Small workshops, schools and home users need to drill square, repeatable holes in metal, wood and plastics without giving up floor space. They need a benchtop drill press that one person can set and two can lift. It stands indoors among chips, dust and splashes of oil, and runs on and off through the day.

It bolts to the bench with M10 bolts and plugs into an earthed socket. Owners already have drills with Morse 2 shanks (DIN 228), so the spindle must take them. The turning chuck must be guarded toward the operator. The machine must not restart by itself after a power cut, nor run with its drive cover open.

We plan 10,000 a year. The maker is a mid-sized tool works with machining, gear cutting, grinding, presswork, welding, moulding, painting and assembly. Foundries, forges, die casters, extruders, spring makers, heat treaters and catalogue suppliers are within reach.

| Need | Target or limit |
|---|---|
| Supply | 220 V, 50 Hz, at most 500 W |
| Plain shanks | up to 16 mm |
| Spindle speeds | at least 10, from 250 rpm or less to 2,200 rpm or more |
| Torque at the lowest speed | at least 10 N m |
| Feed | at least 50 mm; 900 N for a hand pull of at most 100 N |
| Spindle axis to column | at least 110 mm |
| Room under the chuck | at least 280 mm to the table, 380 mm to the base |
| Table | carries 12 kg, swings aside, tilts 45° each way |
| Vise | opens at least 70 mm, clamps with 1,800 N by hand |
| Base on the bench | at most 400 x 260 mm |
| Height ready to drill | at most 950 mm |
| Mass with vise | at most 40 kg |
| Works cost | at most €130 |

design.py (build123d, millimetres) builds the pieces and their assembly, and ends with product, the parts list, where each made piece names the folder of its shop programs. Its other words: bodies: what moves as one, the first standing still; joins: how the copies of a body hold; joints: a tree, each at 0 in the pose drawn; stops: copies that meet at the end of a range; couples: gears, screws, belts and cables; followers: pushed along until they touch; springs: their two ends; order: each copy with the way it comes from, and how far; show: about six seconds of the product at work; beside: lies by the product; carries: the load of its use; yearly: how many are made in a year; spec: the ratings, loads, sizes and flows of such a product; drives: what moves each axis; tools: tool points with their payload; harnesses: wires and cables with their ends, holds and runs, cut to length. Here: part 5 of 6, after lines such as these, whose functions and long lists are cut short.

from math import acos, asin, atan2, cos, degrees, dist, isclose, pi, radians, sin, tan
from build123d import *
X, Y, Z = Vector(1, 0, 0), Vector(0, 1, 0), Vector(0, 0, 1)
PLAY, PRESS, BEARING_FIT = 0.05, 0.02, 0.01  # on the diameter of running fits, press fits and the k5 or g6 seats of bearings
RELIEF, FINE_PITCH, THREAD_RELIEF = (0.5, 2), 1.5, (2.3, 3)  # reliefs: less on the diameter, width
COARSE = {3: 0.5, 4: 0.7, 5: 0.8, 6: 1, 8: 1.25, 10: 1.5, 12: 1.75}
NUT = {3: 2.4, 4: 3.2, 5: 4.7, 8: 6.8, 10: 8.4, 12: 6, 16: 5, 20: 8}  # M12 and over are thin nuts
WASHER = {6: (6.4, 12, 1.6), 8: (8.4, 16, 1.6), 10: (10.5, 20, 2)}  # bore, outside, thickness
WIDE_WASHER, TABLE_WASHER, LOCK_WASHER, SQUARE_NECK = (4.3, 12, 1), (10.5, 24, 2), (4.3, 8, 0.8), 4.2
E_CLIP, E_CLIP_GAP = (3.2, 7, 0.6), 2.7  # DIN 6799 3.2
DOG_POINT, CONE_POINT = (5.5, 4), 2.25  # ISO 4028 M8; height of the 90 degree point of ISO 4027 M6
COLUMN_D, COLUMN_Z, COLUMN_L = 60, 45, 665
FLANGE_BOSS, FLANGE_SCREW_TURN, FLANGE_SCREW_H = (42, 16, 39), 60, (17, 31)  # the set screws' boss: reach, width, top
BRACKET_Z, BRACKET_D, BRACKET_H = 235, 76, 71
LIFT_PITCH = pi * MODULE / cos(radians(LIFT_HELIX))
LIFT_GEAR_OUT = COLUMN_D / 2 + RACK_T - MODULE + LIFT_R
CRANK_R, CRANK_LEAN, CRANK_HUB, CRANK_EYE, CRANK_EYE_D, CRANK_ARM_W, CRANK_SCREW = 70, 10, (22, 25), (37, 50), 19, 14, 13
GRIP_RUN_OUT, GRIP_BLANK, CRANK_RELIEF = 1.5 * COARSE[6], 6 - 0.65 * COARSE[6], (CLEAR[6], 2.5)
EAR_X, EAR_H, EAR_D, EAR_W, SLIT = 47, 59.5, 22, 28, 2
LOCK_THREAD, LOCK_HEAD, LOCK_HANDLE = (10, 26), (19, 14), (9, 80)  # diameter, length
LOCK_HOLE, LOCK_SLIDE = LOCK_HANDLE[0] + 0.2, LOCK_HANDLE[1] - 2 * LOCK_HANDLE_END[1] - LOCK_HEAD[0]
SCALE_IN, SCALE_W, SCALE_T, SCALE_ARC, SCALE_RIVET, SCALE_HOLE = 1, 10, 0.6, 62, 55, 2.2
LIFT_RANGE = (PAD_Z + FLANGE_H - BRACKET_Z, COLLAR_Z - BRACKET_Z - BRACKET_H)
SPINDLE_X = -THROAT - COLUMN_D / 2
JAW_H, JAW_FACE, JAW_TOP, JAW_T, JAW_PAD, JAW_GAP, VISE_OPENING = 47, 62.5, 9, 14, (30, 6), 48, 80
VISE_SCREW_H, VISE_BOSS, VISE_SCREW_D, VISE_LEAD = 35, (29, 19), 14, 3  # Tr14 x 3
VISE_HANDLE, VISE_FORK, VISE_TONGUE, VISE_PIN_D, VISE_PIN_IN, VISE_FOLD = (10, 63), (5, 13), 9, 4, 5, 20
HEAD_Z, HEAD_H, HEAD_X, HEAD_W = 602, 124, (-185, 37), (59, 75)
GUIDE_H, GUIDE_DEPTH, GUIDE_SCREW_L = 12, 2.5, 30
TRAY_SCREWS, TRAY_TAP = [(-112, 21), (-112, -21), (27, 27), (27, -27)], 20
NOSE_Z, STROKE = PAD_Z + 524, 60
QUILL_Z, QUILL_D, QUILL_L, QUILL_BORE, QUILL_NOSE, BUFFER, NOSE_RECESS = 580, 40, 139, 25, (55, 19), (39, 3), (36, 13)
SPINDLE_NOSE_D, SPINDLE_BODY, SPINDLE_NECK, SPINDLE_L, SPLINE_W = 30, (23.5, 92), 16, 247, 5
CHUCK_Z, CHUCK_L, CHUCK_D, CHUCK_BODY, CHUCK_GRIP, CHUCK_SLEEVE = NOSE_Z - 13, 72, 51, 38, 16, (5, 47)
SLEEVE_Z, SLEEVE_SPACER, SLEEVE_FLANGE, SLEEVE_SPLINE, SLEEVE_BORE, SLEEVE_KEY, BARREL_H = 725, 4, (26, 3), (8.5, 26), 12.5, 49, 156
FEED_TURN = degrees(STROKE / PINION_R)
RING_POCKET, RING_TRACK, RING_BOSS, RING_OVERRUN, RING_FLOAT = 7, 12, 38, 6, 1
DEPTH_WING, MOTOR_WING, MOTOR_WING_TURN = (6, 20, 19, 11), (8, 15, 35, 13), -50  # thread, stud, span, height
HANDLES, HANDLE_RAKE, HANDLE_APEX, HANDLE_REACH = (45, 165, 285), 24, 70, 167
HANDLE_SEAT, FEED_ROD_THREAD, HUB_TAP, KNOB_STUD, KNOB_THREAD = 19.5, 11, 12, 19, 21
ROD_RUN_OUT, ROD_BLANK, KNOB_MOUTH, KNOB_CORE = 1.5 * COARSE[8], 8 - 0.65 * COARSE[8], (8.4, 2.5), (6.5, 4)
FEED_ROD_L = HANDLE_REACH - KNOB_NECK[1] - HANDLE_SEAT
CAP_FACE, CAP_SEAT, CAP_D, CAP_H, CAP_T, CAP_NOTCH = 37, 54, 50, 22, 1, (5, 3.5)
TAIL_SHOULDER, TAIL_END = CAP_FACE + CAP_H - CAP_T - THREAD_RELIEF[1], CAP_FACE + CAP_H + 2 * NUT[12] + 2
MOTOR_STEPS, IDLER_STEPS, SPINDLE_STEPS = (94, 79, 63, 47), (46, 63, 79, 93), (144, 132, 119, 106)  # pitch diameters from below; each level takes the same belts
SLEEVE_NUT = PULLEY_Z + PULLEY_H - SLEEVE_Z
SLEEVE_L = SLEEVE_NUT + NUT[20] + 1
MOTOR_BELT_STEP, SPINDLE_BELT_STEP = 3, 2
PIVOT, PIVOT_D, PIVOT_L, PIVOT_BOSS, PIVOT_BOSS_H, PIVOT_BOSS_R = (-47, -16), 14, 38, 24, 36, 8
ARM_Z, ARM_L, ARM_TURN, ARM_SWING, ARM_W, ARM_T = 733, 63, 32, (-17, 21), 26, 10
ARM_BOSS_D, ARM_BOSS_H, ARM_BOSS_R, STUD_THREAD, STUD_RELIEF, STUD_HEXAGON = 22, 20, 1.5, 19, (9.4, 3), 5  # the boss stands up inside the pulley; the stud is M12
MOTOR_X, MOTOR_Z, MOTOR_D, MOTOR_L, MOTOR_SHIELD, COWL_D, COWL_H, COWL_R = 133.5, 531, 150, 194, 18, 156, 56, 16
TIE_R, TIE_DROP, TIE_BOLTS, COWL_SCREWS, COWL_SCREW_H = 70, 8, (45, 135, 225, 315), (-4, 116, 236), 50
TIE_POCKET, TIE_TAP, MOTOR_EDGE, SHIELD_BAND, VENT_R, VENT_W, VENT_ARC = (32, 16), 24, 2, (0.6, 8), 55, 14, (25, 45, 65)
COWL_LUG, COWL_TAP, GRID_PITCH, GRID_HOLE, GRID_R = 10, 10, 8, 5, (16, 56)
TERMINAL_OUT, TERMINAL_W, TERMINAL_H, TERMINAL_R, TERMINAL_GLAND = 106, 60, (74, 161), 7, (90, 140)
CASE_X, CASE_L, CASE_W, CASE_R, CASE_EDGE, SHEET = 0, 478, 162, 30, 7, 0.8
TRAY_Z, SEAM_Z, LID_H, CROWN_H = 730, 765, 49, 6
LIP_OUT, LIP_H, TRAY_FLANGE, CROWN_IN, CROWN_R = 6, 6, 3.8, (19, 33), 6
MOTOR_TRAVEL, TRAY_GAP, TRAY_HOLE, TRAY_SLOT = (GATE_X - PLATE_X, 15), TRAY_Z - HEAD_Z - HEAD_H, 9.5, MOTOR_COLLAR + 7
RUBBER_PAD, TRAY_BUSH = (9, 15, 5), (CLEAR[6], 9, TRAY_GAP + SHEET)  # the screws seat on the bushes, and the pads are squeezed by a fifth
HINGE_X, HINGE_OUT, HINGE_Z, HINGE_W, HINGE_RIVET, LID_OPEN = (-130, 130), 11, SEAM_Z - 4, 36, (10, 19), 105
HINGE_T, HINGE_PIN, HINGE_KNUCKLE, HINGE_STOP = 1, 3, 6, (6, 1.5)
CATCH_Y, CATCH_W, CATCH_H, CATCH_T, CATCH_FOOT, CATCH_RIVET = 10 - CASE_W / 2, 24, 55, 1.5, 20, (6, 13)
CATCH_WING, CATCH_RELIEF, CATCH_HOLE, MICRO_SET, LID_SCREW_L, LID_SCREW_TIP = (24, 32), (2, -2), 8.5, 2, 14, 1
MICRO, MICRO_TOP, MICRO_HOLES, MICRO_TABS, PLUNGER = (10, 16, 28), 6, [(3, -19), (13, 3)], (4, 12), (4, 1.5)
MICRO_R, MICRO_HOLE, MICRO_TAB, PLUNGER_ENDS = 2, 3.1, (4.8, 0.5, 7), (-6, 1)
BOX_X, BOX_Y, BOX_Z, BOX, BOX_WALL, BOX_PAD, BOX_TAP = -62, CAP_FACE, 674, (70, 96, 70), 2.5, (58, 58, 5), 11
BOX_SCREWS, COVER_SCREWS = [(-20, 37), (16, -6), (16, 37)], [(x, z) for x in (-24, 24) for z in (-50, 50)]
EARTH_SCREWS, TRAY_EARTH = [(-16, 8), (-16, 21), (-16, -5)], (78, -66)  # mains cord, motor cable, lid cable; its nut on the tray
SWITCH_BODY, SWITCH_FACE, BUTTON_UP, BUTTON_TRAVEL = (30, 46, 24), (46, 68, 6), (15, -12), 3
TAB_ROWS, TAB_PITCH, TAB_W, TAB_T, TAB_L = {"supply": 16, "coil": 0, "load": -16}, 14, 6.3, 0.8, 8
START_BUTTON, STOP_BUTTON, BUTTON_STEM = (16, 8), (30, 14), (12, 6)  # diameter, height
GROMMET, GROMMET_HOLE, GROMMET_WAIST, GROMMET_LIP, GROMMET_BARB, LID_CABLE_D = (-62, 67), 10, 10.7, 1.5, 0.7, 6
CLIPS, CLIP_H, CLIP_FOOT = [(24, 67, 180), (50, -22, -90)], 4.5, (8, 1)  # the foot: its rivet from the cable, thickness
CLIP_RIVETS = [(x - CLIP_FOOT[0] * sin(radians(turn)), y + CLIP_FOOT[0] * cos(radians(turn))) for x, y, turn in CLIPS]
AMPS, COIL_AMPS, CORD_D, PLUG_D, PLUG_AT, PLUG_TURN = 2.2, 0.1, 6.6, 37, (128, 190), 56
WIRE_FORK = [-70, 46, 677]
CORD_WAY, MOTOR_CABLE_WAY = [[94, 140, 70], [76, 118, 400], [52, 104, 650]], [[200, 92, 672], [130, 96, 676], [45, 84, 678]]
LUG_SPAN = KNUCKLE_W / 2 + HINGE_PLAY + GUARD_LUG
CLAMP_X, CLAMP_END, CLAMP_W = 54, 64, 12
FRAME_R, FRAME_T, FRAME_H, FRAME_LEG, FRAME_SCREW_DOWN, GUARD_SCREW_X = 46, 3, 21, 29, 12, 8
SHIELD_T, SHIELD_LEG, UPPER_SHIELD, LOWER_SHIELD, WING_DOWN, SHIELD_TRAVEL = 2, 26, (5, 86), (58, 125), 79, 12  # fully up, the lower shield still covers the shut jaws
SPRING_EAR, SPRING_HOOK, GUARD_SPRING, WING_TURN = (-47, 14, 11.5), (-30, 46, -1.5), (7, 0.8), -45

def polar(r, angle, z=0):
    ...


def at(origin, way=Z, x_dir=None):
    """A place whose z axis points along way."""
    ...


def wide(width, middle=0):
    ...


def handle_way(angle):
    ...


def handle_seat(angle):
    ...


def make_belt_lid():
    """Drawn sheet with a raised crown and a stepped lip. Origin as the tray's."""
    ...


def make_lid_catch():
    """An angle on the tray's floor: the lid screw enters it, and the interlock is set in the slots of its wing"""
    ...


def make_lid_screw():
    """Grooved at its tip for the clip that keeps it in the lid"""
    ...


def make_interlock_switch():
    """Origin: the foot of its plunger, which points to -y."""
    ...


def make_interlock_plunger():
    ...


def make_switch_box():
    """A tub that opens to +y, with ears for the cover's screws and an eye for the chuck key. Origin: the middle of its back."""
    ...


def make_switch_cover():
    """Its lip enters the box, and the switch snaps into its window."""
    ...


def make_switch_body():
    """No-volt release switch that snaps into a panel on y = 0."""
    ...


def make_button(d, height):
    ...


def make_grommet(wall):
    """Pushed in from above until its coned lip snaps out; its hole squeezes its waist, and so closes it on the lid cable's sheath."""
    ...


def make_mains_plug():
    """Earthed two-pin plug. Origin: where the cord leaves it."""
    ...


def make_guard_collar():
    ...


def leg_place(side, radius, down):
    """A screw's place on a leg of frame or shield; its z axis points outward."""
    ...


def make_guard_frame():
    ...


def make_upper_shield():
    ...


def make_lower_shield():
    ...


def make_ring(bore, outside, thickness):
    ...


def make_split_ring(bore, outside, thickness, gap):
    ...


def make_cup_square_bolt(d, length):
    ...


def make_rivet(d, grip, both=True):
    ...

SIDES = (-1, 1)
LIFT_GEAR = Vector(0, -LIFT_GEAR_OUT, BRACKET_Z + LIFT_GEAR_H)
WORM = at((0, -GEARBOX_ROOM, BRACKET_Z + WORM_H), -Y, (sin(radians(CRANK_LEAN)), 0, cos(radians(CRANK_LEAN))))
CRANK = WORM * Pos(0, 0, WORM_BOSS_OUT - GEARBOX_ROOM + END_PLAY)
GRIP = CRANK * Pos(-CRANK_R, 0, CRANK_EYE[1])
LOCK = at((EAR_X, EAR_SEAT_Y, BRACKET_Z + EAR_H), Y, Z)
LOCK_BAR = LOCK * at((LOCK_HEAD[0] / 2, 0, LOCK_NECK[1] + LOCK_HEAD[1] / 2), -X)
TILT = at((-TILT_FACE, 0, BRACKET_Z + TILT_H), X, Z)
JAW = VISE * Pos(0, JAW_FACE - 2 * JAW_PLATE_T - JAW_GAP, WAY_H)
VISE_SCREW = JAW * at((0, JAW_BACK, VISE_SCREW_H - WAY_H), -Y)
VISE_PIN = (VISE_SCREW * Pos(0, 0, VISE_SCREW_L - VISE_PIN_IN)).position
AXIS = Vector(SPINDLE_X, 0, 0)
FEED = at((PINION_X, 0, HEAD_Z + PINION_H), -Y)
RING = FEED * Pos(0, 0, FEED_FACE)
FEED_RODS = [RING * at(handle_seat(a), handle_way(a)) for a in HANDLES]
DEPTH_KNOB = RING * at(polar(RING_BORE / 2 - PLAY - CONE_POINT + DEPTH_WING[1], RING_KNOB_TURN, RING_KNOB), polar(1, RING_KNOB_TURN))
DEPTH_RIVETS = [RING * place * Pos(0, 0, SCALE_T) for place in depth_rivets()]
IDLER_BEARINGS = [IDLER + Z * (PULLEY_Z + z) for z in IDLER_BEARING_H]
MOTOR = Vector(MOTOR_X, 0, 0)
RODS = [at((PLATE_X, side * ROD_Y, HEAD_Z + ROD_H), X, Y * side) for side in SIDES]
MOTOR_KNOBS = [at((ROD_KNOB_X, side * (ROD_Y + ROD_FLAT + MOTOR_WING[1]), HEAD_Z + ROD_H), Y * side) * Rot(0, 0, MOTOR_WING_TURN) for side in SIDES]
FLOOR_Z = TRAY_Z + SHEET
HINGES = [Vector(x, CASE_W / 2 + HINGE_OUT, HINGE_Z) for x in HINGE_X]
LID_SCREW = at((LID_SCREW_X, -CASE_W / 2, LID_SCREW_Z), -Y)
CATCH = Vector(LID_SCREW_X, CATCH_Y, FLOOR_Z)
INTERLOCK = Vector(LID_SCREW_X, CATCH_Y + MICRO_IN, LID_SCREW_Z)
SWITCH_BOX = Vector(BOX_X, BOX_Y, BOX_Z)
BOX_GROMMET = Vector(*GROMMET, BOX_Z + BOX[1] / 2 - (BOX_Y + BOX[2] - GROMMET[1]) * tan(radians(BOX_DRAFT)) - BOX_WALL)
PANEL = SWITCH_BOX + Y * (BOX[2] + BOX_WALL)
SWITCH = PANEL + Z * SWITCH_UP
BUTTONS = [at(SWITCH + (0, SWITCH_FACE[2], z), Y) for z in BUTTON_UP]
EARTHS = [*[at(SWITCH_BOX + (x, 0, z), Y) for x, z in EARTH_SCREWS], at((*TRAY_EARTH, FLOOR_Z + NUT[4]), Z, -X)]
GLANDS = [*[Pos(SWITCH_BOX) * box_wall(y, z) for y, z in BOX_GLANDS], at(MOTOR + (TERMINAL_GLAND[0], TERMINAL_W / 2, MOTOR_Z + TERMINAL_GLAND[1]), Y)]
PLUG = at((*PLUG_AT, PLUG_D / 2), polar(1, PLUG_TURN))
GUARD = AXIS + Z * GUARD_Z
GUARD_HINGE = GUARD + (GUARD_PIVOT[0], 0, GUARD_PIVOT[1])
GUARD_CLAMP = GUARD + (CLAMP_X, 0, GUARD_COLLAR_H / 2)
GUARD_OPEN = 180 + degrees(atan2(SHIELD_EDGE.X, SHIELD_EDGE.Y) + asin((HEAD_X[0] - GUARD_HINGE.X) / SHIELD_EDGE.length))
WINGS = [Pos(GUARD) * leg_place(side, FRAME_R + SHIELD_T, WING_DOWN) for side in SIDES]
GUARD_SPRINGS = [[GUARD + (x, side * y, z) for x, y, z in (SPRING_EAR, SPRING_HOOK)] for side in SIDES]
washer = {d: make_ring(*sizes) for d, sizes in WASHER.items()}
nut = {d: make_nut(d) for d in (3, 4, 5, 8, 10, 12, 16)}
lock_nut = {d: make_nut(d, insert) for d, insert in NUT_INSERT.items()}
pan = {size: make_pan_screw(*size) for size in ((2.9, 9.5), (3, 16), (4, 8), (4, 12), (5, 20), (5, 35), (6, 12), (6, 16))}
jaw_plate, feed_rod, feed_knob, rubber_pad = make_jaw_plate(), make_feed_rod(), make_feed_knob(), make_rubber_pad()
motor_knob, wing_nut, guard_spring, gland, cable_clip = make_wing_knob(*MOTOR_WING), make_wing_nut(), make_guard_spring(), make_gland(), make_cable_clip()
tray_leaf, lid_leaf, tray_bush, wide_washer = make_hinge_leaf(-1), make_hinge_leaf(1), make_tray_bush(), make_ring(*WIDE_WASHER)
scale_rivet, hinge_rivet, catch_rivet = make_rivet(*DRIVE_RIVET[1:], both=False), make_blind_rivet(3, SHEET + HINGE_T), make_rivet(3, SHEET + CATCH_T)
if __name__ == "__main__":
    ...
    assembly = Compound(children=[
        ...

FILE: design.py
        *[Pos(*p, TRAY_Z - (TRAY_GAP + RUBBER_PAD[2]) / 2) * rubber_pad for p in TRAY_SCREWS],  # Rubber pad
        *[Pos(*p, HEAD_Z + HEAD_H) * tray_bush for p in TRAY_SCREWS],  # Tray bush
        *[Pos(*p, FLOOR_Z) * washer[6] for p in TRAY_SCREWS],  # Tray washer
        *[Pos(*p, FLOOR_Z + WASHER[6][2]) * pan[6, 16] for p in TRAY_SCREWS],  # Tray screw
        Pos(CASE_X, 0, SEAM_Z) * make_belt_lid(),  # Belt lid-1
        *[Pos(p) * tray_leaf for p in HINGES],  # Tray hinge leaf
        *[Pos(p) * lid_leaf for p in HINGES],  # Lid hinge leaf
        *[at(p + (s * HINGE_RIVET[0], HINGE_T - HINGE_OUT, up * HINGE_RIVET[1]), Y) * hinge_rivet for up in SIDES for p in HINGES for s in SIDES],  # Hinge rivet
        LID_SCREW * make_lid_screw(),  # Lid screw-1
        LID_SCREW * Pos(0, 0, LID_SCREW_TIP - LID_SCREW_L) * make_split_ring(*E_CLIP, E_CLIP_GAP),  # Lid screw clip-1
        LID_SCREW * at((0, 0, -SHEET), -Z) * nut[5],  # Lid nut-1
        Pos(CATCH) * make_lid_catch(),  # Lid catch-1
        *[Pos(CATCH + (s * CATCH_RIVET[0], CATCH_RIVET[1], CATCH_T)) * catch_rivet for s in SIDES],  # Catch rivet

        Pos(INTERLOCK) * make_interlock_switch(),  # Interlock switch-1
        at(INTERLOCK, -Y) * make_interlock_plunger(),  # Interlock plunger-1
        *[at(INTERLOCK + (MICRO[0] / 2, y, z), X) * pan[3, 16] for y, z in MICRO_HOLES],  # Interlock screw
        *[at(INTERLOCK + (-MICRO[0] / 2 - CATCH_T, y, z), -X) * nut[3] for y, z in MICRO_HOLES],  # Interlock nut
        Pos(SWITCH_BOX) * make_switch_box(),  # Switch box-1
        *[at(SWITCH_BOX + (x, BOX_WALL, z), Y) * pan[4, 8] for x, z in BOX_SCREWS],  # Box screw
        Pos(*TRAY_EARTH, FLOOR_Z) * nut[4],  # Earth nut-1
        *[place * make_ring(*LOCK_WASHER) for place in EARTHS],  # Earth washer
        *[place * Pos(0, 0, LOCK_WASHER[2]) * pan[4, 8] for place in EARTHS],  # Earth screw
        Pos(SWITCH_BOX + Y * BOX[2]) * make_switch_cover(),  # Switch cover-1
        *[at(PANEL + (x, 0, z), Y) * pan[2.9, 9.5] for x, z in COVER_SCREWS],  # Cover screw
        Pos(SWITCH) * make_switch_body(),  # Switch body-1
        BUTTONS[0] * make_button(*START_BUTTON),  # Start button-1
        BUTTONS[1] * make_button(*STOP_BUTTON),  # Stop button-1
        *[place * gland for place in GLANDS],  # Gland
        *[place * at((0, 0, -BOX_WALL), -Z) * nut[16] for place in GLANDS[:2]],  # Gland nut
        Pos(*GROMMET, TRAY_Z) * make_grommet(SHEET),  # Grommet-1
        Pos(BOX_GROMMET) * make_grommet(BOX_WALL),  # Box grommet-1
        *[Pos(x, y, FLOOR_Z) * Rot(0, 0, turn) * cable_clip for x, y, turn in CLIPS],  # Cable clip
        *[Pos(*p, FLOOR_Z + CLIP_FOOT[1]) * make_rivet(3, SHEET + CLIP_FOOT[1]) for p in CLIP_RIVETS],  # Clip rivet
        PLUG * make_mains_plug(),  # Mains plug-1

        Pos(GUARD) * make_guard_collar(),  # Guard collar-1
        at(GUARD_CLAMP + Y * CLAMP_W / 2, Y) * pan[5, 20],  # Guard clamp screw-1
        at(GUARD_CLAMP - Y * CLAMP_W / 2, -Y) * lock_nut[5],  # Guard clamp nut-1
        Pos(GUARD) * make_guard_frame(),  # Guard frame-1
        at(GUARD_HINGE + Y * LUG_SPAN, Y) * pan[5, 35],  # Guard hinge screw-1
        at(GUARD_HINGE - Y * LUG_SPAN, -Y) * lock_nut[5],  # Guard hinge nut-1
        *[at(ear, (hook - ear).normalized()) * guard_spring for ear, hook in GUARD_SPRINGS],  # Guard spring
        Pos(GUARD) * make_upper_shield(),  # Upper shield-1
        *[Pos(GUARD) * leg_place(s, FRAME_R - SHIELD_T, FRAME_SCREW_DOWN) * Rot(180, 0, 0) * pan[2.9, 9.5] for s in SIDES],  # Shield screw
        at(GUARD + (SHIELD_T + 0.18 - FRAME_R, 0, -FRAME_SCREW_DOWN), X) * pan[4, 12],  # Shield front screw-1
        at(GUARD + (-FRAME_R - FRAME_T, 0, -FRAME_SCREW_DOWN), -X) * nut[4],  # Shield front nut-1
        Pos(GUARD) * make_lower_shield(),  # Lower shield-1
        *[place * at((0, 0, -2 * SHIELD_T), -Z) * make_cup_square_bolt(4, 16) for place in WINGS],  # Shield clamp screw
        *[place * wide_washer for place in WINGS],  # Shield washer
        *[place * Pos(0, 0, WIDE_WASHER[2]) * Rot(0, 0, WING_TURN) * wing_nut for place in WINGS],  # Wing nut
    ])


# The product

def spot(place):
    return [round(v, 3) for v in (place.position if isinstance(place, Location) else Vector(place))]


def way(place):
    return [round(v, 6) for v in place.z_axis.direction]


def each(name, count, first=1):
    return [f"{name}-{k}" for k in range(first, first + count)]


def one(*names):
    return [f"{name}-1" for name in names]


def thread(male, d, start, end, pitch=None, **more):
    return {"male": male, "d": d, "pitch": pitch or COARSE[d], "from": spot(start), "to": spot(end), **more}


def made(material, finish, *names, **more):
    return {name: {"folder": name.lower().replace(" ", "_"), "material": material, "finish": finish, **more} for name in names}


def bought(what, *names, **more):
    return {name: {"bought": what, **more} for name in names}


def joint(name, kind, on, moves, place, axis, span=None, **more):
    return {"name": name, "type": kind, "on": on, "moves": moves, "at": spot(place), "axis": list(axis), **({"range": list(span)} if span else {}), **more}


def put(copies, direction=None, travel=0, **more):
    return {"put": [copies] if isinstance(copies, str) else copies, **({"from": list(direction), "travel": travel} if direction else {}), **more}


def rings(name, k=1):
    return [f"{name} bearing inner-{k}", f"{name} bearing outer-{k}"]


IRON, C45, FREE_CUTTING, DC01, S235, DIE_CAST = "cast iron", "steel C45", "free-cutting steel 11SMnPb30", "steel DC01", "mild steel S235", "aluminium A380"
HEADING, DUCTILE, SCALE_SHEET = "cold-heading steel C10C", "ductile iron", "aluminium 1050-H14"
BLACK, GREY, RED = "#1e1e1e paint", "#454545 paint", "#b80a12 paint"
MOTOR_NAME = "single-phase capacitor motor 220 V 50 Hz 450 W 1400 rpm, foot mounted, fan cooled, with thermal protector and a fourth lead from behind it"
CHUCK_NAME = "keyed drill chuck 16 mm B16, jaws at most 20 mm out when shut"
SWITCH_NAME = "no-volt release switch 250 V 6 A, two-pole, with shrouded start, emergency stop and both coil ends on tabs of their own"
MICRO_NAME = "microswitch 250 V 16 A (4 A motor load), pin plunger"
HINGE_NAME = "cranked steel hinge 36 mm with 105 degree stop"
REDUCTION = IDLER_STEPS[MOTOR_BELT_STEP] / MOTOR_STEPS[MOTOR_BELT_STEP] * SPINDLE_STEPS[SPINDLE_BELT_STEP] / IDLER_STEPS[SPINDLE_BELT_STEP]
CRANK_RANGE = [360 * mm / LIFT_PITCH for mm in LIFT_RANGE]
JAW_RANGE = (JAW_GAP - VISE_OPENING, JAW_GAP)
THRUST, VISE_FORCE, TABLE_LOAD = 1000, 2000, 15  # N, N, kg
UNLOCKED, LID_FREE = {"table lock": 180}, {"lid screw": 8 * 360}

LID_SCREW_OUT = 360 * (LID_SCREW_L - LID_SCREW_TIP - E_CLIP[2] - NUT[5] - SHEET) / COARSE[5]

pieces = {
    **made(IRON, BLACK, "Base", "Column flange", "Rack collar", "Table"),
    **made(IRON, BLACK, "Crank", threads=[thread(False, 6, (-CRANK_R, 0, CRANK_EYE[0]), (-CRANK_R, 0, CRANK_EYE[1] - CRANK_RELIEF[1]))]),
    **made(DUCTILE, BLACK, "Swing arm", threads=[thread(False, 12, (ARM_L, 0, ARM_BOSS_H), (ARM_L, 0, 0))]),
    **made(IRON, BLACK, "Head", threads=[thread(False, 8, (SPINDLE_X, CAP_FACE, GUIDE_H), (SPINDLE_X, QUILL_D / 2, GUIDE_H))]),
    **made(IRON, BLACK, "Table bracket", threads=[thread(False, 10, (EAR_X, -SLIT / 2, EAR_H), (EAR_X, -EAR_W / 2, EAR_H))]),
    **made(S235, "steel", "Column"),
    **made(C45, "steel", "Rack", "Lift gear", "Quill", "Spindle", "Arbor"),
    **made(C45, "blackened steel", "Worm shaft"),
    **made(C45, "steel", "Pinion shaft", threads=[thread(True, 12, -Z * TAIL_SHOULDER, -Z * TAIL_END, FINE_PITCH)]),
    **made(C45, "steel", "Drive sleeve", threads=[thread(True, 20, Z * SLEEVE_NUT, Z * SLEEVE_L, FINE_PITCH, left=True)]),
    **made(FREE_CUTTING, "blackened steel", "Pulley nut", threads=[thread(False, 20, (0, 0, 0), Z * NUT[20], FINE_PITCH, left=True)]),
    **made(FREE_CUTTING, "steel", "Bearing spacer", "Pulley spacer"),
    **made(FREE_CUTTING, "steel", "Pulley stud", threads=[thread(True, 12, -Z * STUD_RELIEF[1], -Z * STUD_THREAD)]),
    **made(HEADING, "steel", "Arm pivot"),
    **made(HEADING, "blackened steel", "Gear axle", "Slide rod", "Guide rod"),
    **made(HEADING, "blackened steel", "Lock handle", set=True),
    **made(HEADING, "blackened steel", "Grip pin", threads=[thread(True, 6, -Z * GRIP_RUN_OUT, Z * (CRANK_EYE[0] - CRANK_EYE[1]))]),
    **made(FREE_CUTTING, "blackened steel", "Lock bolt", threads=[thread(True, 10, (0, 0, -4), -Z * LOCK_THREAD[1])]),
    **made("PP", "black plastic", "Crank grip"),
    **made(SCALE_SHEET, "aluminium", "Tilt scale", "Depth scale"),
    **made(IRON, GREY, "Vise body", "Vise jaw"),
    **made(C45, "blackened steel", "Jaw plate"),
    **made(S235, "zinc steel", "Keeper plate"),
    **made(FREE_CUTTING, "zinc steel", "Vise screw", "Tray bush"),
    **made(HEADING, "zinc steel", "Vise handle"),
    **made(IRON, "chrome", "Feed hub", threads=[thread(False, 8, handle_seat(a), handle_seat(a) - handle_way(a) * HUB_TAP) for a in HANDLES]),
    **made(C45, "chrome", "Feed rod", threads=[thread(True, 8, -Z * ROD_RUN_OUT, -Z * FEED_ROD_THREAD),
                                               thread(True, 8, Z * (FEED_ROD_L + ROD_RUN_OUT), Z * (FEED_ROD_L + KNOB_STUD))]),
    **made("bakelite", "black plastic", "Feed knob", threads=[thread(False, 8, Z * KNOB_MOUTH[1], Z * KNOB_THREAD)]),
    **made(DIE_CAST, "aluminium", "Depth ring", "Spindle pulley", "Middle pulley", "Motor pulley"),
    **made(DC01, "zinc steel", "Spring cap", "Lid catch"),
    **made(S235, BLACK, "Motor plate"),
    **made(DC01, RED, "Belt tray", "Belt lid"),
    **made("rubber NBR", "black rubber", "Rubber pad"),
    **made("ABS V0", "black plastic", "Switch box", "Switch cover"),
    **made("ABS", "#d01018 plastic", "Guard collar", "Guard frame"),
    **made("PC", "clear", "Upper shield", "Lower shield"),
    **made("spring steel", "steel", "Guard spring", "Belt spring"),
    **made("spring steel", "blackened steel", "Return spring", flexible=True),

    **bought(MOTOR_NAME, "Motor case", finish=RED, material="steel", grams=5400, threads=[
        *[thread(False, 5, polar(TIE_R, a, MOTOR_L - TIE_DROP), polar(TIE_R, a, MOTOR_L - TIE_DROP - TIE_TAP)) for a in TIE_BOLTS],
        *[thread(False, 4, polar(COWL_D / 2, a, COWL_SCREW_H), polar(COWL_D / 2 - COWL_TAP, a, COWL_SCREW_H)) for a in COWL_SCREWS],
        thread(False, 16, *[(TERMINAL_GLAND[0], TERMINAL_W / 2 - y, TERMINAL_GLAND[1]) for y in (0, 10)], 1.5)]),
    **bought(MOTOR_NAME, "Motor shaft", finish="steel", material="steel", grams=140),  # the rotor's mass is counted with the case
    **bought(CHUCK_NAME, "Chuck body", finish="steel", material="steel", grams=480),
    **bought(CHUCK_NAME, "Chuck sleeve", finish="blackened steel", material="steel", grams=320),
    **bought("chuck key, pilot 8, 12 teeth", "Chuck key", finish="blackened steel", material="steel", grams=60),
    **bought("cogged V-belt ZX 640", "Spindle belt", finish="black rubber", material="rubber", grams=38),
    **bought("cogged V-belt ZX 480", "Motor belt", finish="black rubber", material="rubber", grams=29),
    **bought("BEARING 6005", "Nose bearing inner", "Nose bearing outer"),
    **bought("BEARING 6201", "Top bearing inner", "Top bearing outer", "Pulley bearing inner", "Pulley bearing outer"),
    **bought("BEARING 6004", "Sleeve bearing inner", "Sleeve bearing outer"),
    **bought("circlip DIN 471 12", "Spindle circlip", "Stud circlip", finish="blackened steel", material="spring steel", grams=0.6, flexible=True),
    **bought("circlip DIN 472 42", "Sleeve circlip", finish="blackened steel", material="spring steel", grams=6, flexible=True),
    **bought("circlip DIN 472 32", "Pulley circlip", finish="blackened steel", material="spring steel", grams=2.5, flexible=True),
    **bought("ORING 39x3", "Quill buffer"),
    **bought("wing screw M6x20, cone point, plastic head", "Depth knob", finish="black plastic", material="steel", grams=8, threads=[thread(True, 6, (0, 0, 0), -Z * DEPTH_WING[1])]),
    **bought("wing screw M8x15, plastic head", "Motor knob", finish="black plastic", material="steel", grams=15, threads=[thread(True, 8, (0, 0, 0), -Z * MOTOR_WING[1])]),
    **bought(HINGE_NAME, "Tray hinge leaf", "Lid hinge leaf", finish="zinc steel", material="steel", grams=13),
    **bought(MICRO_NAME, "Interlock switch", finish="black plastic", material="PBT", grams=6),
    **bought(MICRO_NAME, "Interlock plunger", finish="red plastic", material="PBT", grams=0.2),
    **bought(SWITCH_NAME, "Switch body", finish="yellow plastic", material="PA6", grams=75),
    **bought(SWITCH_NAME, "Start button", finish="green plastic", material="PA6", grams=2),
    **bought(SWITCH_NAME, "Stop button", finish="red plastic", material="PA6", grams=6),
    **bought("GLAND M16", "Gland", finish="black plastic"),
    **bought("gland lock nut M16x1.5", "Gland nut", finish="black plastic", material="PA6", grams=1.5, threads=[thread(False, 16, (0, 0, 0), Z * NUT[16], 1.5)]),
    **bought("sealing grommet 6 x 10 for a wall of 0.8", "Grommet", finish="black rubber", material="rubber NBR", grams=0.4),
    **bought("sealing grommet 6 x 10 for a wall of 2.5", "Box grommet", finish="black rubber", material="rubber NBR", grams=0.5),
    **bought("nylon P-clip 6 mm", "Cable clip", finish="black plastic", material="PA6", grams=0.5),
    **bought("moulded mains plug CEE 7/7 250 V 16 A", "Mains plug", finish="black plastic", material="PVC", grams=50),
    **bought("spring washer DIN 127 B6", "Keeper spring washer", finish="zinc steel", material="spring steel", grams=0.8),
    **bought("spring washer DIN 127 B8", "Flange spring washer", finish="zinc steel", material="spring steel", grams=1.6),
    **bought("spring washer DIN 127 B12", "Tilt spring washer", finish="zinc steel", material="spring steel", grams=4),
    **bought("washer ISO 7093 M4", "Shield washer", finish="zinc steel", material="steel", grams=0.8),
    **bought("thick washer DIN 7349 M6", "Pivot washer", finish="zinc steel", material="steel", grams=4.6),
    **bought("wide washer BS 4320 form C M10", "Table washer", finish="zinc steel", material="steel", grams=5.7),
    **bought("drive rivet ISO 8746 2x5", "Scale rivet", finish="zinc steel", material="steel", grams=0.2),
    **bought("drive rivet ISO 8746 2x3", "Depth rivet", finish="zinc steel", material="steel", grams=0.15),
    **bought("weld nut M5", "Lid nut", finish=RED, material=S235, grams=1.5, threads=[thread(False, 5, (0, 0, 0), Z * NUT[5])]),
    **bought("weld nut M4", "Earth nut", finish="steel", material=S235, grams=1, threads=[thread(False, 4, (0, 0, 0), Z * NUT[4])]),
    **bought("ISO4017 M5x20", "Motor tie bolt"),  # the motor's own through bolts, drawn short
    **bought("ISO7380 M6x12", "Crank screw", finish="zinc steel"),
    **bought("ISO4017 M6x12", "Keeper screw"),
    **bought("ISO4017 M8x20", "Motor bolt"),
    **bought("ISO4017 M8x25", "Flange bolt"),
    **bought("ISO4017 M10x35", "Vise bolt"),
    **bought("ISO4017 M12x30", "Tilt bolt"),
    **bought("ISO4026 M6x8", "Pulley screw", "Collar screw"),
    **bought("ISO4026 M8x12", "Head screw", "Column screw"),
    **bought("dog point set screw ISO 4028 M8x30", "Guide screw", finish="blackened steel", material="steel", grams=8,
             threads=[thread(True, 8, (0, 0, 0), Z * (DOG_POINT[1] - GUIDE_SCREW_L))]),
    **bought("parallel key DIN 6885-3 A 6x4x36", "Pulley key", finish="steel", material="steel", grams=6.5),
    **bought("ISO7045 M3x16", "Interlock screw"),
    **bought("ISO7045 M4x8", "Cowl screw", "Box screw", "Earth screw"),
    **bought("ISO7045 M4x12", "Shield front screw"),
    **bought("cup square bolt M4x16", "Shield clamp screw", finish="zinc steel", material="steel", grams=2.4, threads=[thread(True, 4, -Z * 2, -Z * 16)]),
    **bought("captive pan head screw M5x14, grooved for its clip", "Lid screw", finish="zinc steel", material="steel", grams=3.4,
             threads=[thread(True, 5, (0, 0, 0), Z * (LID_SCREW_TIP + E_CLIP[2] + PLAY - LID_SCREW_L))]),
    **bought("DIN6799 3.2", "Lid screw clip"),
    **bought("ISO7045 M5x20", "Guard clamp screw"),
    **bought("ISO7045 M5x35", "Guard hinge screw"),
    **bought("ISO7045 M6x12", "Pivot screw"),
    **bought("ISO7045 M6x16", "Tray screw"),
    **bought("ISO10642 M4x10", "Jaw screw", finish="zinc steel"),
    **bought("TAPPING 2.9x9.5", "Cover screw", "Shield screw"),
    **bought("ISO4032 M3", "Interlock nut"),
    **bought("ISO4032 M4", "Shield front nut"),
    **bought("ISO4032 M8", "Guide nut"),
    **bought("ISO4032 M10", "Vise nut"),
    **bought("ISO4035 M12x1.5", "Cap nut"),
    **bought("ISO7040 M5", "Guard hinge nut", "Guard clamp nut"),
    **bought("ISO7040 M8", "Motor nut"),
    **bought("ISO7040 M10", "Rod nut"),
    **bought("DIN315 M4", "Wing nut", finish="zinc steel"),
    **bought("serrated lock washer DIN 6798 A4.3", "Earth washer", finish="zinc steel", material="spring steel", grams=0.2),
    **bought("ISO7089 M6", "Tray washer"),
    **bought("ISO7089 M8", "Flange washer", "Motor washer"),
    **bought("ISO7089 M10", "Vise washer"),
    **bought("spring pin ISO 8752 3x16", "Jaw pin", finish="blackened steel", material="spring steel", grams=0.55),
    **bought("spring pin ISO 8752 3x24", "Rod pin", finish="blackened steel", material="spring steel", grams=0.85),
    **bought("spring pin ISO 8752 4x14", "Handle pin", finish="zinc steel", material="spring steel", grams=0.85),
    **bought("spring pin ISO 8752 5x16", "Stop pin", finish="blackened steel", material="spring steel", grams=1.5),
    **bought("spring pin ISO 8752 5x30", "Hub pin", finish="blackened steel", material="spring steel", grams=2.9),
    **bought("blind rivet ISO 15979 3x6, steel", "Hinge rivet", finish="zinc steel", material="steel", grams=0.5, set=True),
    **bought("RIVET 3x1.8", "Clip rivet"),
    **bought("RIVET 3x2.3", "Catch rivet"),
}

bodies = {
    "frame": one("Base", "Column", "Head"),
    "rack": one("Rack"),
    "bracket": one("Table bracket", "Gear axle", "Tilt scale") + each("Scale rivet", 2),
    "lift gear": one("Lift gear"),
    "crank": one("Worm shaft", "Crank", "Crank screw", "Grip pin"),
    "grip": one("Crank grip"),
    "lock": one("Lock bolt"),
    "lock handle": one("Lock handle"),
    "tilt bolt": one("Tilt bolt", "Tilt spring washer"),
    "table": one("Table", "Vise body", "Jaw plate") + each("Jaw screw", 2) + each("Vise washer", 2) + each("Table washer", 2) + each("Vise bolt", 2) + each("Vise nut", 2),
    "jaw": one("Vise jaw", "Keeper plate", "Keeper spring washer", "Keeper screw", "Jaw pin") + ["Jaw plate-2"] + each("Jaw screw", 2, 3),
    "vise screw": one("Vise screw", "Handle pin"),
    "vise handle": one("Vise handle"),
    "quill": one("Quill", "Quill buffer", "Nose bearing outer", "Top bearing outer", "Guard collar", "Guard clamp screw", "Guard clamp nut"),
    "spindle": one("Spindle", "Nose bearing inner", "Top bearing inner", "Spindle circlip", "Arbor", "Chuck body"),
    "chuck sleeve": one("Chuck sleeve"),
    "sleeve": one("Drive sleeve", "Bearing spacer", "Spindle pulley", "Pulley key", "Pulley nut") + each("Sleeve bearing inner", 2),
    "feed": one("Pinion shaft", "Feed hub", "Hub pin") + each("Feed rod", 3) + each("Feed knob", 3) + each("Cap nut", 2),
    "depth ring": one("Depth ring", "Depth scale") + each("Depth rivet", 2),
    "depth knob": one("Depth knob"),
    "arm": one("Swing arm", "Arm pivot", "Pivot washer", "Pivot screw", "Pulley stud", "Stud circlip") + each("Pulley bearing inner", 2),
    "middle pulley": one("Middle pulley", "Pulley spacer", "Pulley circlip") + each("Pulley bearing outer", 2),
    "motor": one("Motor case", "Motor plate", "Slide rod", "Guide rod") + each("Rod nut", 2) + each("Motor washer", 8) + each("Motor bolt", 4)
    + each("Motor nut", 4) + each("Motor tie bolt", 4) + each("Cowl screw", 3) + ["Gland-3"],
    "rotor": one("Motor shaft", "Motor pulley", "Pulley screw"),
    "near motor knob": ["Motor knob-1"],
    "far motor knob": ["Motor knob-2"],
    "lid": one("Belt lid", "Lid nut") + each("Lid hinge leaf", 2) + each("Hinge rivet", 4, 5),
    "lid screw": one("Lid screw", "Lid screw clip"),
    "plunger": one("Interlock plunger"),
    "start": one("Start button"),
    "stop": one("Stop button"),
    "guard": one("Guard frame", "Upper shield", "Guard hinge screw", "Guard hinge nut", "Shield front screw", "Shield front nut")
    + each("Shield screw", 2) + each("Shield clamp screw", 2) + each("Shield washer", 2),
    "shield": one("Lower shield"),
    "near wing nut": ["Wing nut-1"],
    "far wing nut": ["Wing nut-2"],
}

joints = [
    joint("table swing", "hinge", "frame", "rack", Z * BRACKET_Z, Z, after=UNLOCKED, holds_by=one("Table bracket", "Column")),
    joint("table lift", "slide", "rack", "bracket", Z * BRACKET_Z, Z, LIFT_RANGE, holds_by=one("Table bracket", "Column")),
    joint("lift gear", "hinge", "bracket", "lift gear", LIFT_GEAR, X),
    joint("crank", "hinge", "bracket", "crank", WORM, Y, CRANK_RANGE, after=UNLOCKED),
    joint("grip", "hinge", "crank", "grip", GRIP, Y),
    joint("table lock", "screw", "bracket", "lock", LOCK, Y, (0, 8.5 * 360), pitch=COARSE[10], comes_out=True),
    joint("lock handle", "slide", "lock", "lock handle", LOCK_BAR, Z, (0, LOCK_SLIDE), holds_by="hand"),  # let go, it drops onto its upper end
    joint("tilt bolt", "screw", "bracket", "tilt bolt", TILT, -X, (0, 10 * 360), pitch=COARSE[12], comes_out=True),
    joint("table tilt", "hinge", "bracket", "table", TILT, X, after={"tilt bolt": 90}, holds_by=one("Table", "Table bracket")),
    joint("vise jaw", "slide", "table", "jaw", JAW, Y, JAW_RANGE),
    joint("vise screw", "hinge", "jaw", "vise screw", VISE_SCREW, Y, [360 * mm / VISE_LEAD for mm in JAW_RANGE],
          holds_by="hand"),  # slack, it turns until its handle hangs; tight, the thread locks itself
    joint("vise handle", "hinge", "vise screw", "vise handle", VISE_PIN, X, (-180 - VISE_FOLD, VISE_FOLD), holds_by="hand"),
    joint("feed", "hinge", "frame", "feed", FEED, -Y, (0, FEED_TURN)),
    joint("quill", "slide", "frame", "quill", AXIS + Z * HEAD_Z, -Z, (0, STROKE)),
    joint("depth ring", "turn-slide", "feed", "depth ring", RING, -Y, range={"slide": [-RING_FLOAT, 0], "turn": [0, FEED_TURN]},
          after={"depth knob": 540}, holds_by=one("Depth knob", "Feed hub")),
    joint("depth knob", "screw", "depth ring", "depth knob", DEPTH_KNOB, way(DEPTH_KNOB), (0, 15 * 360), pitch=COARSE[6], comes_out=True),
    joint("spindle", "hinge", "quill", "spindle", AXIS + Z * QUILL_Z, -Z),
    joint("chuck", "hinge", "spindle", "chuck sleeve", AXIS + Z * CHUCK_Z, -Z),  # its turns end where the jaws are shut or wide open
    joint("sleeve", "hinge", "frame", "sleeve", AXIS + Z * SLEEVE_Z, -Z),
    joint("swing arm", "hinge", "frame", "arm", (*PIVOT, ARM_Z), Z, ARM_SWING,
          after={**LID_FREE, "lid": LID_OPEN}),  # swung to shift the belts; it has no stops and floats between them
    joint("middle pulley", "hinge", "arm", "middle pulley", IDLER_BEARINGS[1], -Z),
    joint("motor slide", "slide", "frame", "motor", RODS[0], X, MOTOR_TRAVEL, after={"near motor knob": 180, "far motor knob": 180}, holds_by=one("Motor knob", "Slide rod")),
    joint("motor", "hinge", "motor", "rotor", MOTOR + Z * (MOTOR_Z + MOTOR_L), -Z),
    *[joint(f"{side} motor knob", "screw", "frame", f"{side} motor knob", place, way(place), (0, 9 * 360), pitch=COARSE[8], comes_out=True)
      for side, place in zip(("near", "far"), MOTOR_KNOBS)],
    joint("lid", "hinge", "frame", "lid", HINGES[0], -X, (0, LID_OPEN), after=LID_FREE, holds_by="hand"),
    joint("lid screw", "screw", "lid", "lid screw", LID_SCREW, -Y, (0, LID_SCREW_OUT), pitch=COARSE[5]),
    joint("interlock", "slide", "frame", "plunger", INTERLOCK, -Y, (0, PLUNGER[1])),
    joint("start", "slide", "frame", "start", BUTTONS[0], -Y, (0, BUTTON_TRAVEL)),
    joint("stop", "slide", "frame", "stop", BUTTONS[1], -Y, (0, BUTTON_TRAVEL)),
    joint("guard", "hinge", "quill", "guard", GUARD_HINGE, Y, (0, GUARD_OPEN)),
    joint("shield", "slide", "guard", "shield", WINGS[0], -Z, (0, SHIELD_TRAVEL), after={"near wing nut": 180, "far wing nut": 180}, holds_by=one("Lower shield", "Upper shield")),
    *[joint(f"{side} wing nut", "screw", "guard", f"{side} wing nut", place, way(place), (0, 17 * 360), pitch=COARSE[4], comes_out=True)
      for side, place in zip(("near", "far"), WINGS)],
]

order = [
    put("Base-1"),
    {"group": "column", "steps": [put("Column flange-1"), put("Column-1", Z, 50), put(each("Column screw", 2), polar(1, FLANGE_SCREW_TURN), 15)]},
    put("@column", Z, 30),
    put(each("Flange washer", 3), Z, 20), put(each("Flange spring washer", 3), Z, 20), put(each("Flange bolt", 3), Z, 30),
    {"group": "bracket", "steps": [
        put("Table bracket-1"),
        put("Lift gear-1", path=[[0, LIFT_GEAR_OUT, 0], [0, 0, BRACKET_H]]), put("Gear axle-1", -X, 60),
        put("Worm shaft-1", path=[[0, 64, 0], [0, 0, BRACKET_H]], lead=-LIFT_PITCH, at=spot(WORM)),
        put("Crank-1", -Y, 30), put("Crank screw-1", CRANK.x_axis.direction, 15),
        put("Crank grip-1", -Y, 10), put("Grip pin-1", -Y, 90),
        put("Tilt scale-1", Z, 20),
        *[put(f"Scale rivet-{k}", way(TILT * at((0, 0, 0), polar(1, s * SCALE_RIVET))), 10) for k, s in enumerate(SIDES, 1)],
        {"group": "lock", "steps": [put("Lock bolt-1"), put("Lock handle-1", Z, 85)]}, put("@lock", Y, 30),
        put("Rack-1", path=[[0, 20, 0], [0, 0, 240]])]},
    put("@bracket", Z, COLUMN_L), put("Rack collar-1", Z, 330), put("Collar screw-1", Y, 15),
    put("Table-1", -X, 30), put("Tilt spring washer-1", -X, 20), put("Tilt bolt-1", -X, 35),
    {"group": "quill", "steps": [
        put("Spindle-1"), put(rings("Nose"), Z, SPINDLE_L), put("Quill-1", Z, SPINDLE_L), put(rings("Top"), Z, 110),  # each bearing is pressed by its inner ring
        put("Spindle circlip-1", Z, 100), put("Quill buffer-1", Z, 215)]},
    {"group": "sleeve", "steps": [
        put("Drive sleeve-1"), put(rings("Sleeve"), Z, 90), put("Bearing spacer-1", Z, 80), put(rings("Sleeve", 2), Z, 80), put("Pulley key-1", X, 10)]},
    {"group": "head", "steps": [
        put("Head-1"), put("Sleeve circlip-1", Z, 40), put("@sleeve", Z, 40), put("Sleeve circlip-2", Z, 60),
        put("@quill", -Z, 215), put("Guide screw-1", Y, 30), put("Guide nut-1", Y, 15),
        put("Stop pin-1", -Y, 15),
        {"group": "ring", "steps": [put("Depth ring-1"), put("Depth scale-1", Y, 15), *[put(f"Depth rivet-{k}", way(place), 10) for k, place in enumerate(DEPTH_RIVETS, 1)]]},
        {"group": "pinion", "steps": [put("Pinion shaft-1"), put("Feed hub-1", -Y, 40), put("Hub pin-1", X, 40), put("@ring", Y, 140),
                                      put("Depth knob-1", way(DEPTH_KNOB), 20)]},
        put("@pinion", -Y, 120), put("Return spring-1", Y, 30), put("Spring cap-1", Y, 35),  # the cap winds the spring before it seats on its lug
        put("Cap nut-1", Y, 20), put("Cap nut-2", Y, 15)]},
    put("@head", Z, 120), put(each("Head screw", 2), Y, 15),
    {"group": "motor", "steps": [
        put("Motor plate-1"), put(one("Slide rod", "Guide rod"), -X, 20), put(each("Rod nut", 2), X, 15),
        put(one("Motor case", "Motor shaft"), X, 20), put(each("Motor tie bolt", 4), Z, 30),  # the motor comes with tie bolts, cowl screws and gland in place
        *[put(f"Cowl screw-{k}", polar(1, a), 12) for k, a in enumerate(COWL_SCREWS, 1)],
        put(each("Motor washer", 4), -X, 10), put(each("Motor bolt", 4), -X, 25), put(each("Motor washer", 4, 5), X, 13), put(each("Motor nut", 4), X, 10.5),
        put("Gland-3", Y, 12)]},
    put("Belt spring-1", X, 130), put("@motor", X, 80), put("Rod pin-1", -Z, 30), put("Motor knob-1", -Y, 15), put("Motor knob-2", Y, 15),
    {"group": "catch", "steps": [
        put("Lid catch-1"), put(one("Interlock switch", "Interlock plunger"), X, 20), put(each("Interlock screw", 2), X, 20), put(each("Interlock nut", 2), -X, 10)]},
    {"group": "case", "steps": [
        put("Belt tray-1"), put("Earth nut-1", Z, 10), put("@catch", Z, 40), put(each("Catch rivet", 2), Z, 6), put("Grommet-1", Z, 10),
        put(each("Cable clip", 2), Z, 10), put(each("Clip rivet", 2), Z, 6)]},
    put(each("Rubber pad", 4), Z, 10), put("@case", Z, 85), put(each("Tray bush", 4), Z, 10), put(each("Tray washer", 4), Z, 10), put(each("Tray screw", 4), Z, 20),
    put("Spindle pulley-1", Z, 70), put("Pulley nut-1", Z, 15), put("Motor pulley-1", Z, 55), put("Pulley screw-1", -X, 20),
    {"group": "middle pulley", "steps": [
        put("Middle pulley-1"), put(rings("Pulley"), Z, 45), put("Pulley spacer-1", Z, 35), put(rings("Pulley", 2), Z, 20), put("Pulley circlip-1", Z, 10)]},
    {"group": "arm", "steps": [put("Swing arm-1"), put("Arm pivot-1", -Z, 15), put("Pulley stud-1", Z, 15), put("@middle pulley", Z, 60), put("Stud circlip-1", Z, 10)]},
    put("@arm", Z, 50), put("Pivot washer-1", -Z, 75), put("Pivot screw-1", -Z, 85),
    put("Spindle belt-1", in_place="wound"), put("Motor belt-1", in_place="wound"),  # endless belts, laid over the pulleys with the motor slid in
    {"group": "switch box", "steps": [put("Switch box-1"), put(each("Gland", 2), X, 12), put(each("Gland nut", 2), -X, 10), put("Box grommet-1", Z, 10)]},
    put("@switch box", Y, 70), put(each("Box screw", 3), Y, 15),
    put("Earth washer-4", Z, 10), put("Earth screw-4", Z, 15), put(each("Earth washer", 3), Y, 10), put(each("Earth screw", 3), Y, 15),
    {"group": "switch", "steps": [put("Switch cover-1"), put(one("Switch body", "Start button", "Stop button"), Y, 40)]},
    put("Mains plug-1", Z, 20), put("@switch", Y, 45), put(each("Cover screw", 4), Y, 15), put("Chuck key-1", Y, 20),
    {"group": "lid", "steps": [put("Belt lid-1"), put("Lid nut-1", Y, 10), put("Lid screw-1", -Y, 15), put("Lid screw clip-1", -X, 10)]},
    put("@lid", turn={"at": [0, -CASE_W / 2 - TRAY_FLANGE, SEAM_Z], "axis": spot(X), "angle": 2.7}, path=[[0, -6, 0], [0, 0, 60]]),  # hooked into the catch by its screw
    *[put([f"Tray hinge leaf-{k}", f"Lid hinge leaf-{k}"], Y, 15) for k in (1, 2)],
    put(each("Hinge rivet", 8), Y, 10),
    *[put(f"Feed {piece}-{k}", way(place), 25) for piece in ("rod", "knob") for k, place in enumerate(FEED_RODS, 1)],
    {"group": "guard", "steps": [
        put("Guard frame-1"), put("Upper shield-1", -Z, 20), put("Shield front screw-1", X, 15), put("Shield front nut-1", -X, 10), put("Lower shield-1", -Z, 70),
        *[put(f"{piece}-{k}", Vector(way(place)) * out, 18) for piece, out in (("Shield screw", -1), ("Shield clamp screw", -1), ("Shield washer", 1), ("Wing nut", 1))
          for k, place in enumerate(WINGS, 1)],
        put("Guard collar-1", Z, 20), put("Guard hinge screw-1", Y, 45), put("Guard hinge nut-1", -Y, 10), put(each("Guard spring", 2), Z, 20)]},
    put("Arbor-1", -Z, 80), put(one("Chuck body", "Chuck sleeve"), -Z, 30), put("@guard", -Z, 125), put("Guard clamp screw-1", Y, 25), put("Guard clamp nut-1", -Y, 10),
    {"group": "vise", "steps": [
        put("Vise body-1"), put("Jaw plate-1", -Y, 10), put(each("Jaw screw", 2), -Y, 15),
        {"group": "jaw", "steps": [put("Vise jaw-1"), put("Jaw plate-2", Y, 10), put(each("Jaw screw", 2, 3), Y, 15)]},
        put("@jaw", Z, 30), put("Keeper plate-1", -Z, 20), put("Keeper spring washer-1", -Z, 20), put("Keeper screw-1", -Z, 30),
        put("Vise screw-1", -Y, 80), put("Jaw pin-1", Z, 25), put("Vise handle-1", -Z, 20), put("Handle pin-1", X, 20)]},
    put("@vise", Z, 20), put(each("Vise washer", 2), Z, 10), put(each("Vise bolt", 2), Z, 45), put(each("Table washer", 2), -Z, 20), put(each("Vise nut", 2), -Z, 20),
]


def tabs(row, first, second):
    middle = SWITCH + (0, -SWITCH_BODY[2] - TAB_L / 2, TAB_ROWS[row])
    pins = {pin: spot(middle + X * x) for pin, x in zip((first, second), wide(TAB_PITCH))}
    return {"on": "Switch body-1", "by": "spade 6.3", "at": spot(middle), "out": [0, -1, 0], "row": [1, 0, 0], "pins": pins}


def earth_ring(k):
    seat = EARTHS[k - 1] * Pos(0, 0, LOCK_WASHER[2])
    return {"on": f"Earth screw-{k}", "by": "ring M4", "at": spot(seat), "out": spot(seat.x_axis.direction), "row": way(seat)}


def gland_hold(k):
    return {"by": f"Gland-{k}", "at": spot(GLANDS[k - 1] * Pos(0, 0, 8)), "along": way(GLANDS[k - 1])}


def jacket_end(k):
    return {"by": "strip", "at": spot(GLANDS[k - 1] * Pos(0, 0, -12)), "along": [-1, 0, 0]}


def cores(out, back, colour="blue"):
    return [[out, "1", "1", "brown", AMPS], [back, "2", "2", colour, AMPS], ["PE", "3", "3", "green-yellow"]]


# Supply: 220 V, 50 Hz, 2.2 A from the plug to the two-pole no-volt switch, whose start and stop buttons switch the motor through its own cable.
# The lid's interlock lies in the motor's feed: 14, lid cable, microswitch, A1, U1, the winding, its thermal protector, U2, 24. With the lid open, Start does nothing.
# The holding coil lies from A1 to A2, and returns by the core TP through the protector.
# An open lid or a hot motor so drops the switch too, and nothing restarts by itself. The socket's breaker takes a short circuit.
# Earth goes to a screw in the head, and from two more to the motor and, by the lid cable's third core, to the belt tray. Wiring
harnesses = [
    {"name": "Mains", "after": "Mains plug-1",
     "ends": {"plug": {"on": "Mains plug-1", "by": "mould", "at": spot(PLUG), "out": spot(-polar(1, PLUG_TURN))},
              "jacket": jacket_end(2), "switch": tabs("supply", "13", "23"), "earth": earth_ring(1)},
     "holds": {"gland": gland_hold(2)},
     "runs": [["plug", 785, *CORD_WAY, "gland", 20, "jacket"], {"via": ["jacket", 60, "switch"], "cover": "sleeve"},
              ["jacket", 90, "earth"]],  # earth is the last core to come taut
     "cables": [{"kind": "3x0.75 cable", "d": CORD_D, "from": "plug", "to": "jacket", "cores": cores("L", "N")}],
     "wires": [["L", "jacket.1", "switch.13", "0.75 mm2 brown", AMPS], ["N", "jacket.2", "switch.23", "0.75 mm2 blue", AMPS],
               ["PE", "jacket.3", "earth.1", "0.75 mm2 green-yellow"]]},

    {"name": "Motor and interlock", "after": "Earth screw-1",
     "ends": {"motor": {"on": "Motor case-1", "by": "lead", "at": spot(GLANDS[2] * Pos(0, 0, -30)), "out": [0, 1, 0]},
              "jacket": jacket_end(1), "switch": tabs("load", "14", "24"), "coil": tabs("coil", "A1", "A2"), "earth": earth_ring(2),
              "box jacket": {"by": "strip", "at": [*GROMMET, TRAY_Z - 32], "along": [0, 0, -1]}, "head earth": earth_ring(3),
              "tray jacket": {"by": "strip", "at": [CLIPS[1][0], CLIPS[1][1] - 18, FLOOR_Z + CLIP_H], "along": [0, -1, 0]},
              "tray earth": {**earth_ring(4), "fitted_in_place": True},  # crimped on after the cable has passed both grommets
              "lid": {"on": "Interlock switch-1", "by": "flag 4.8", "at": spot(INTERLOCK + (0, sum(MICRO_TABS) / 2, MICRO_TOP - MICRO[2] - MICRO_TAB[2] / 2)),
                      "out": [1, 0, 0], "row": [0, 1, 0], "pitch": MICRO_TABS[1] - MICRO_TABS[0], "fitted_in_place": True}},  # fully insulated
     "holds": {"motor gland": gland_hold(3), "gland": gland_hold(1), "fork": {"at": WIRE_FORK, "along": spot(X)},
               "grommet": {"by": "Grommet-1", "at": [*GROMMET, TRAY_Z], "along": spot(Z)},
               **{f"clip {k}": {"by": f"Cable clip-{k}", "at": [x, y, FLOOR_Z + CLIP_H], "along": spot(polar(1, turn))} for k, (x, y, turn) in enumerate(CLIPS, 1)}},
     "runs": [["motor", 38, "motor gland", 305, *MOTOR_CABLE_WAY, "gland", 20, "jacket"], ["jacket", 85, "earth"],
              ["jacket", 36, "fork"], ["fork", 32, "switch"], ["fork", 32, "coil"], ["box jacket", 34, "fork"], ["box jacket", 80, "head earth"],
              ["box jacket", 32, "grommet", 105, "clip 1", 110, "clip 2", 18, "tray jacket"],
              {"via": ["tray jacket", 54, "lid"], "cover": "sleeve"}, ["tray jacket", 56, "tray earth"]],
     "cables": [{"kind": "4x0.75 cable", "d": CORD_D, "from": "motor", "to": "jacket", "cores": [*cores("U1", "U2"), ["TP", "4", "4", "black", COIL_AMPS]]},
                {"kind": "3x0.75 cable", "d": LID_CABLE_D, "from": "box jacket", "to": "tray jacket", "cores": cores("L1", "U1", "black")}],
     "wires": [["L1", "switch.14", "box jacket.1", "0.75 mm2 brown", AMPS], ["L1", "tray jacket.1", "lid.1", "0.75 mm2 brown", AMPS],
               ["U1", "lid.2", "tray jacket.2", "0.75 mm2 black", AMPS], ["U1", "box jacket.2", "coil.A1", "0.75 mm2 black", AMPS],
               ["U1", "coil.A1", "jacket.1", "0.75 mm2 brown", AMPS],  # A1 takes a twin crimp
               ["U2", "jacket.2", "switch.24", "0.75 mm2 blue", AMPS], ["TP", "jacket.4", "coil.A2", "0.75 mm2 black", COIL_AMPS],
               *[["PE", f"{cable}.3", f"{screw}.1", "0.75 mm2 green-yellow"]
                 for cable, screw in (("jacket", "earth"), ("box jacket", "head earth"), ("tray jacket", "tray earth"))]]},
]

product = {
    "name": "Benchtop drill press",
    "yearly": 10000,
    "pieces": pieces,
    "bodies": bodies,
    "joins": [
        *[[*one(a, b), "press"] for a, b in (
            ("Column", "Column flange"), ("Gear axle", "Table bracket"),
            ("Jaw pin", "Vise jaw"), ("Handle pin", "Vise screw"), ("Stop pin", "Head"), ("Rod pin", "Head"), ("Hub pin", "Feed hub"),
            ("Arm pivot", "Swing arm"), ("Nose bearing inner", "Spindle"), ("Top bearing inner", "Spindle"))],
        *[[f"{a}-{k}", f"{b}-1", "press"] for k in (1, 2) for a, b in (
            ("Scale rivet", "Table bracket"), ("Depth rivet", "Depth ring"), ("Sleeve bearing inner", "Drive sleeve"), ("Pulley bearing outer", "Middle pulley"))],
        *[[*one("Arbor", seat), "press"] for seat in ("Spindle", "Chuck body")],  # self-holding tapers that a drift or wedge frees
        *[[screw, "Upper shield-1", "press"] for screw in each("Shield clamp screw", 2)],  # the square neck is only pushed in, and the wing nut holds it
        *[[*one("Guard collar", "Quill"), how] for how in ("clamp", "snap")],
        [*one("Lid nut", "Belt lid"), "weld"],  # projection welded
        [*one("Earth nut", "Belt tray"), "weld"],
        [*one("Switch body", "Switch cover"), "snap"],
        [*one("Chuck key", "Switch box"), "snap"],
    ],
    "joints": joints,
    "stops": [
        {"joint": "table lift", "at": LIFT_RANGE[0], "between": one("Table bracket", "Column flange")},
        {"joint": "table lift", "at": LIFT_RANGE[1], "between": one("Table bracket", "Rack collar")},
        *[{"joint": "lock handle", "at": end, "between": one("Lock handle", "Lock bolt")} for end in (0, LOCK_SLIDE)],
        {"joint": "vise jaw", "at": JAW_RANGE[0], "between": one("Vise jaw", "Vise body")},
        {"joint": "vise jaw", "at": JAW_RANGE[1], "between": each("Jaw plate", 2)},
        {"joint": "quill", "at": 0, "between": one("Quill buffer", "Head")},
        {"joint": "feed", "at": FEED_TURN, "between": one("Depth ring", "Stop pin")},
        {"joint": "depth ring.slide", "at": -RING_FLOAT, "between": one("Depth ring", "Head")},
        {"joint": "depth ring.slide", "at": 0, "between": one("Depth ring", "Feed hub")},
        {"joint": "motor slide", "at": MOTOR_TRAVEL[0], "between": one("Motor plate", "Head")},
        {"joint": "motor slide", "at": MOTOR_TRAVEL[1], "between": one("Guide rod", "Rod pin")},
        {"joint": "lid screw", "at": LID_SCREW_OUT, "between": one("Lid screw clip", "Lid nut")},
        {"joint": "lid", "at": 0, "between": one("Belt lid", "Belt tray")},
        {"joint": "lid", "at": LID_OPEN, "between": one("Lid hinge leaf", "Tray hinge leaf")},
        {"joint": "guard", "at": 0, "between": one("Guard frame", "Guard collar")},
        {"joint": "guard", "at": GUARD_OPEN, "between": one("Lower shield", "Head")},
    ],
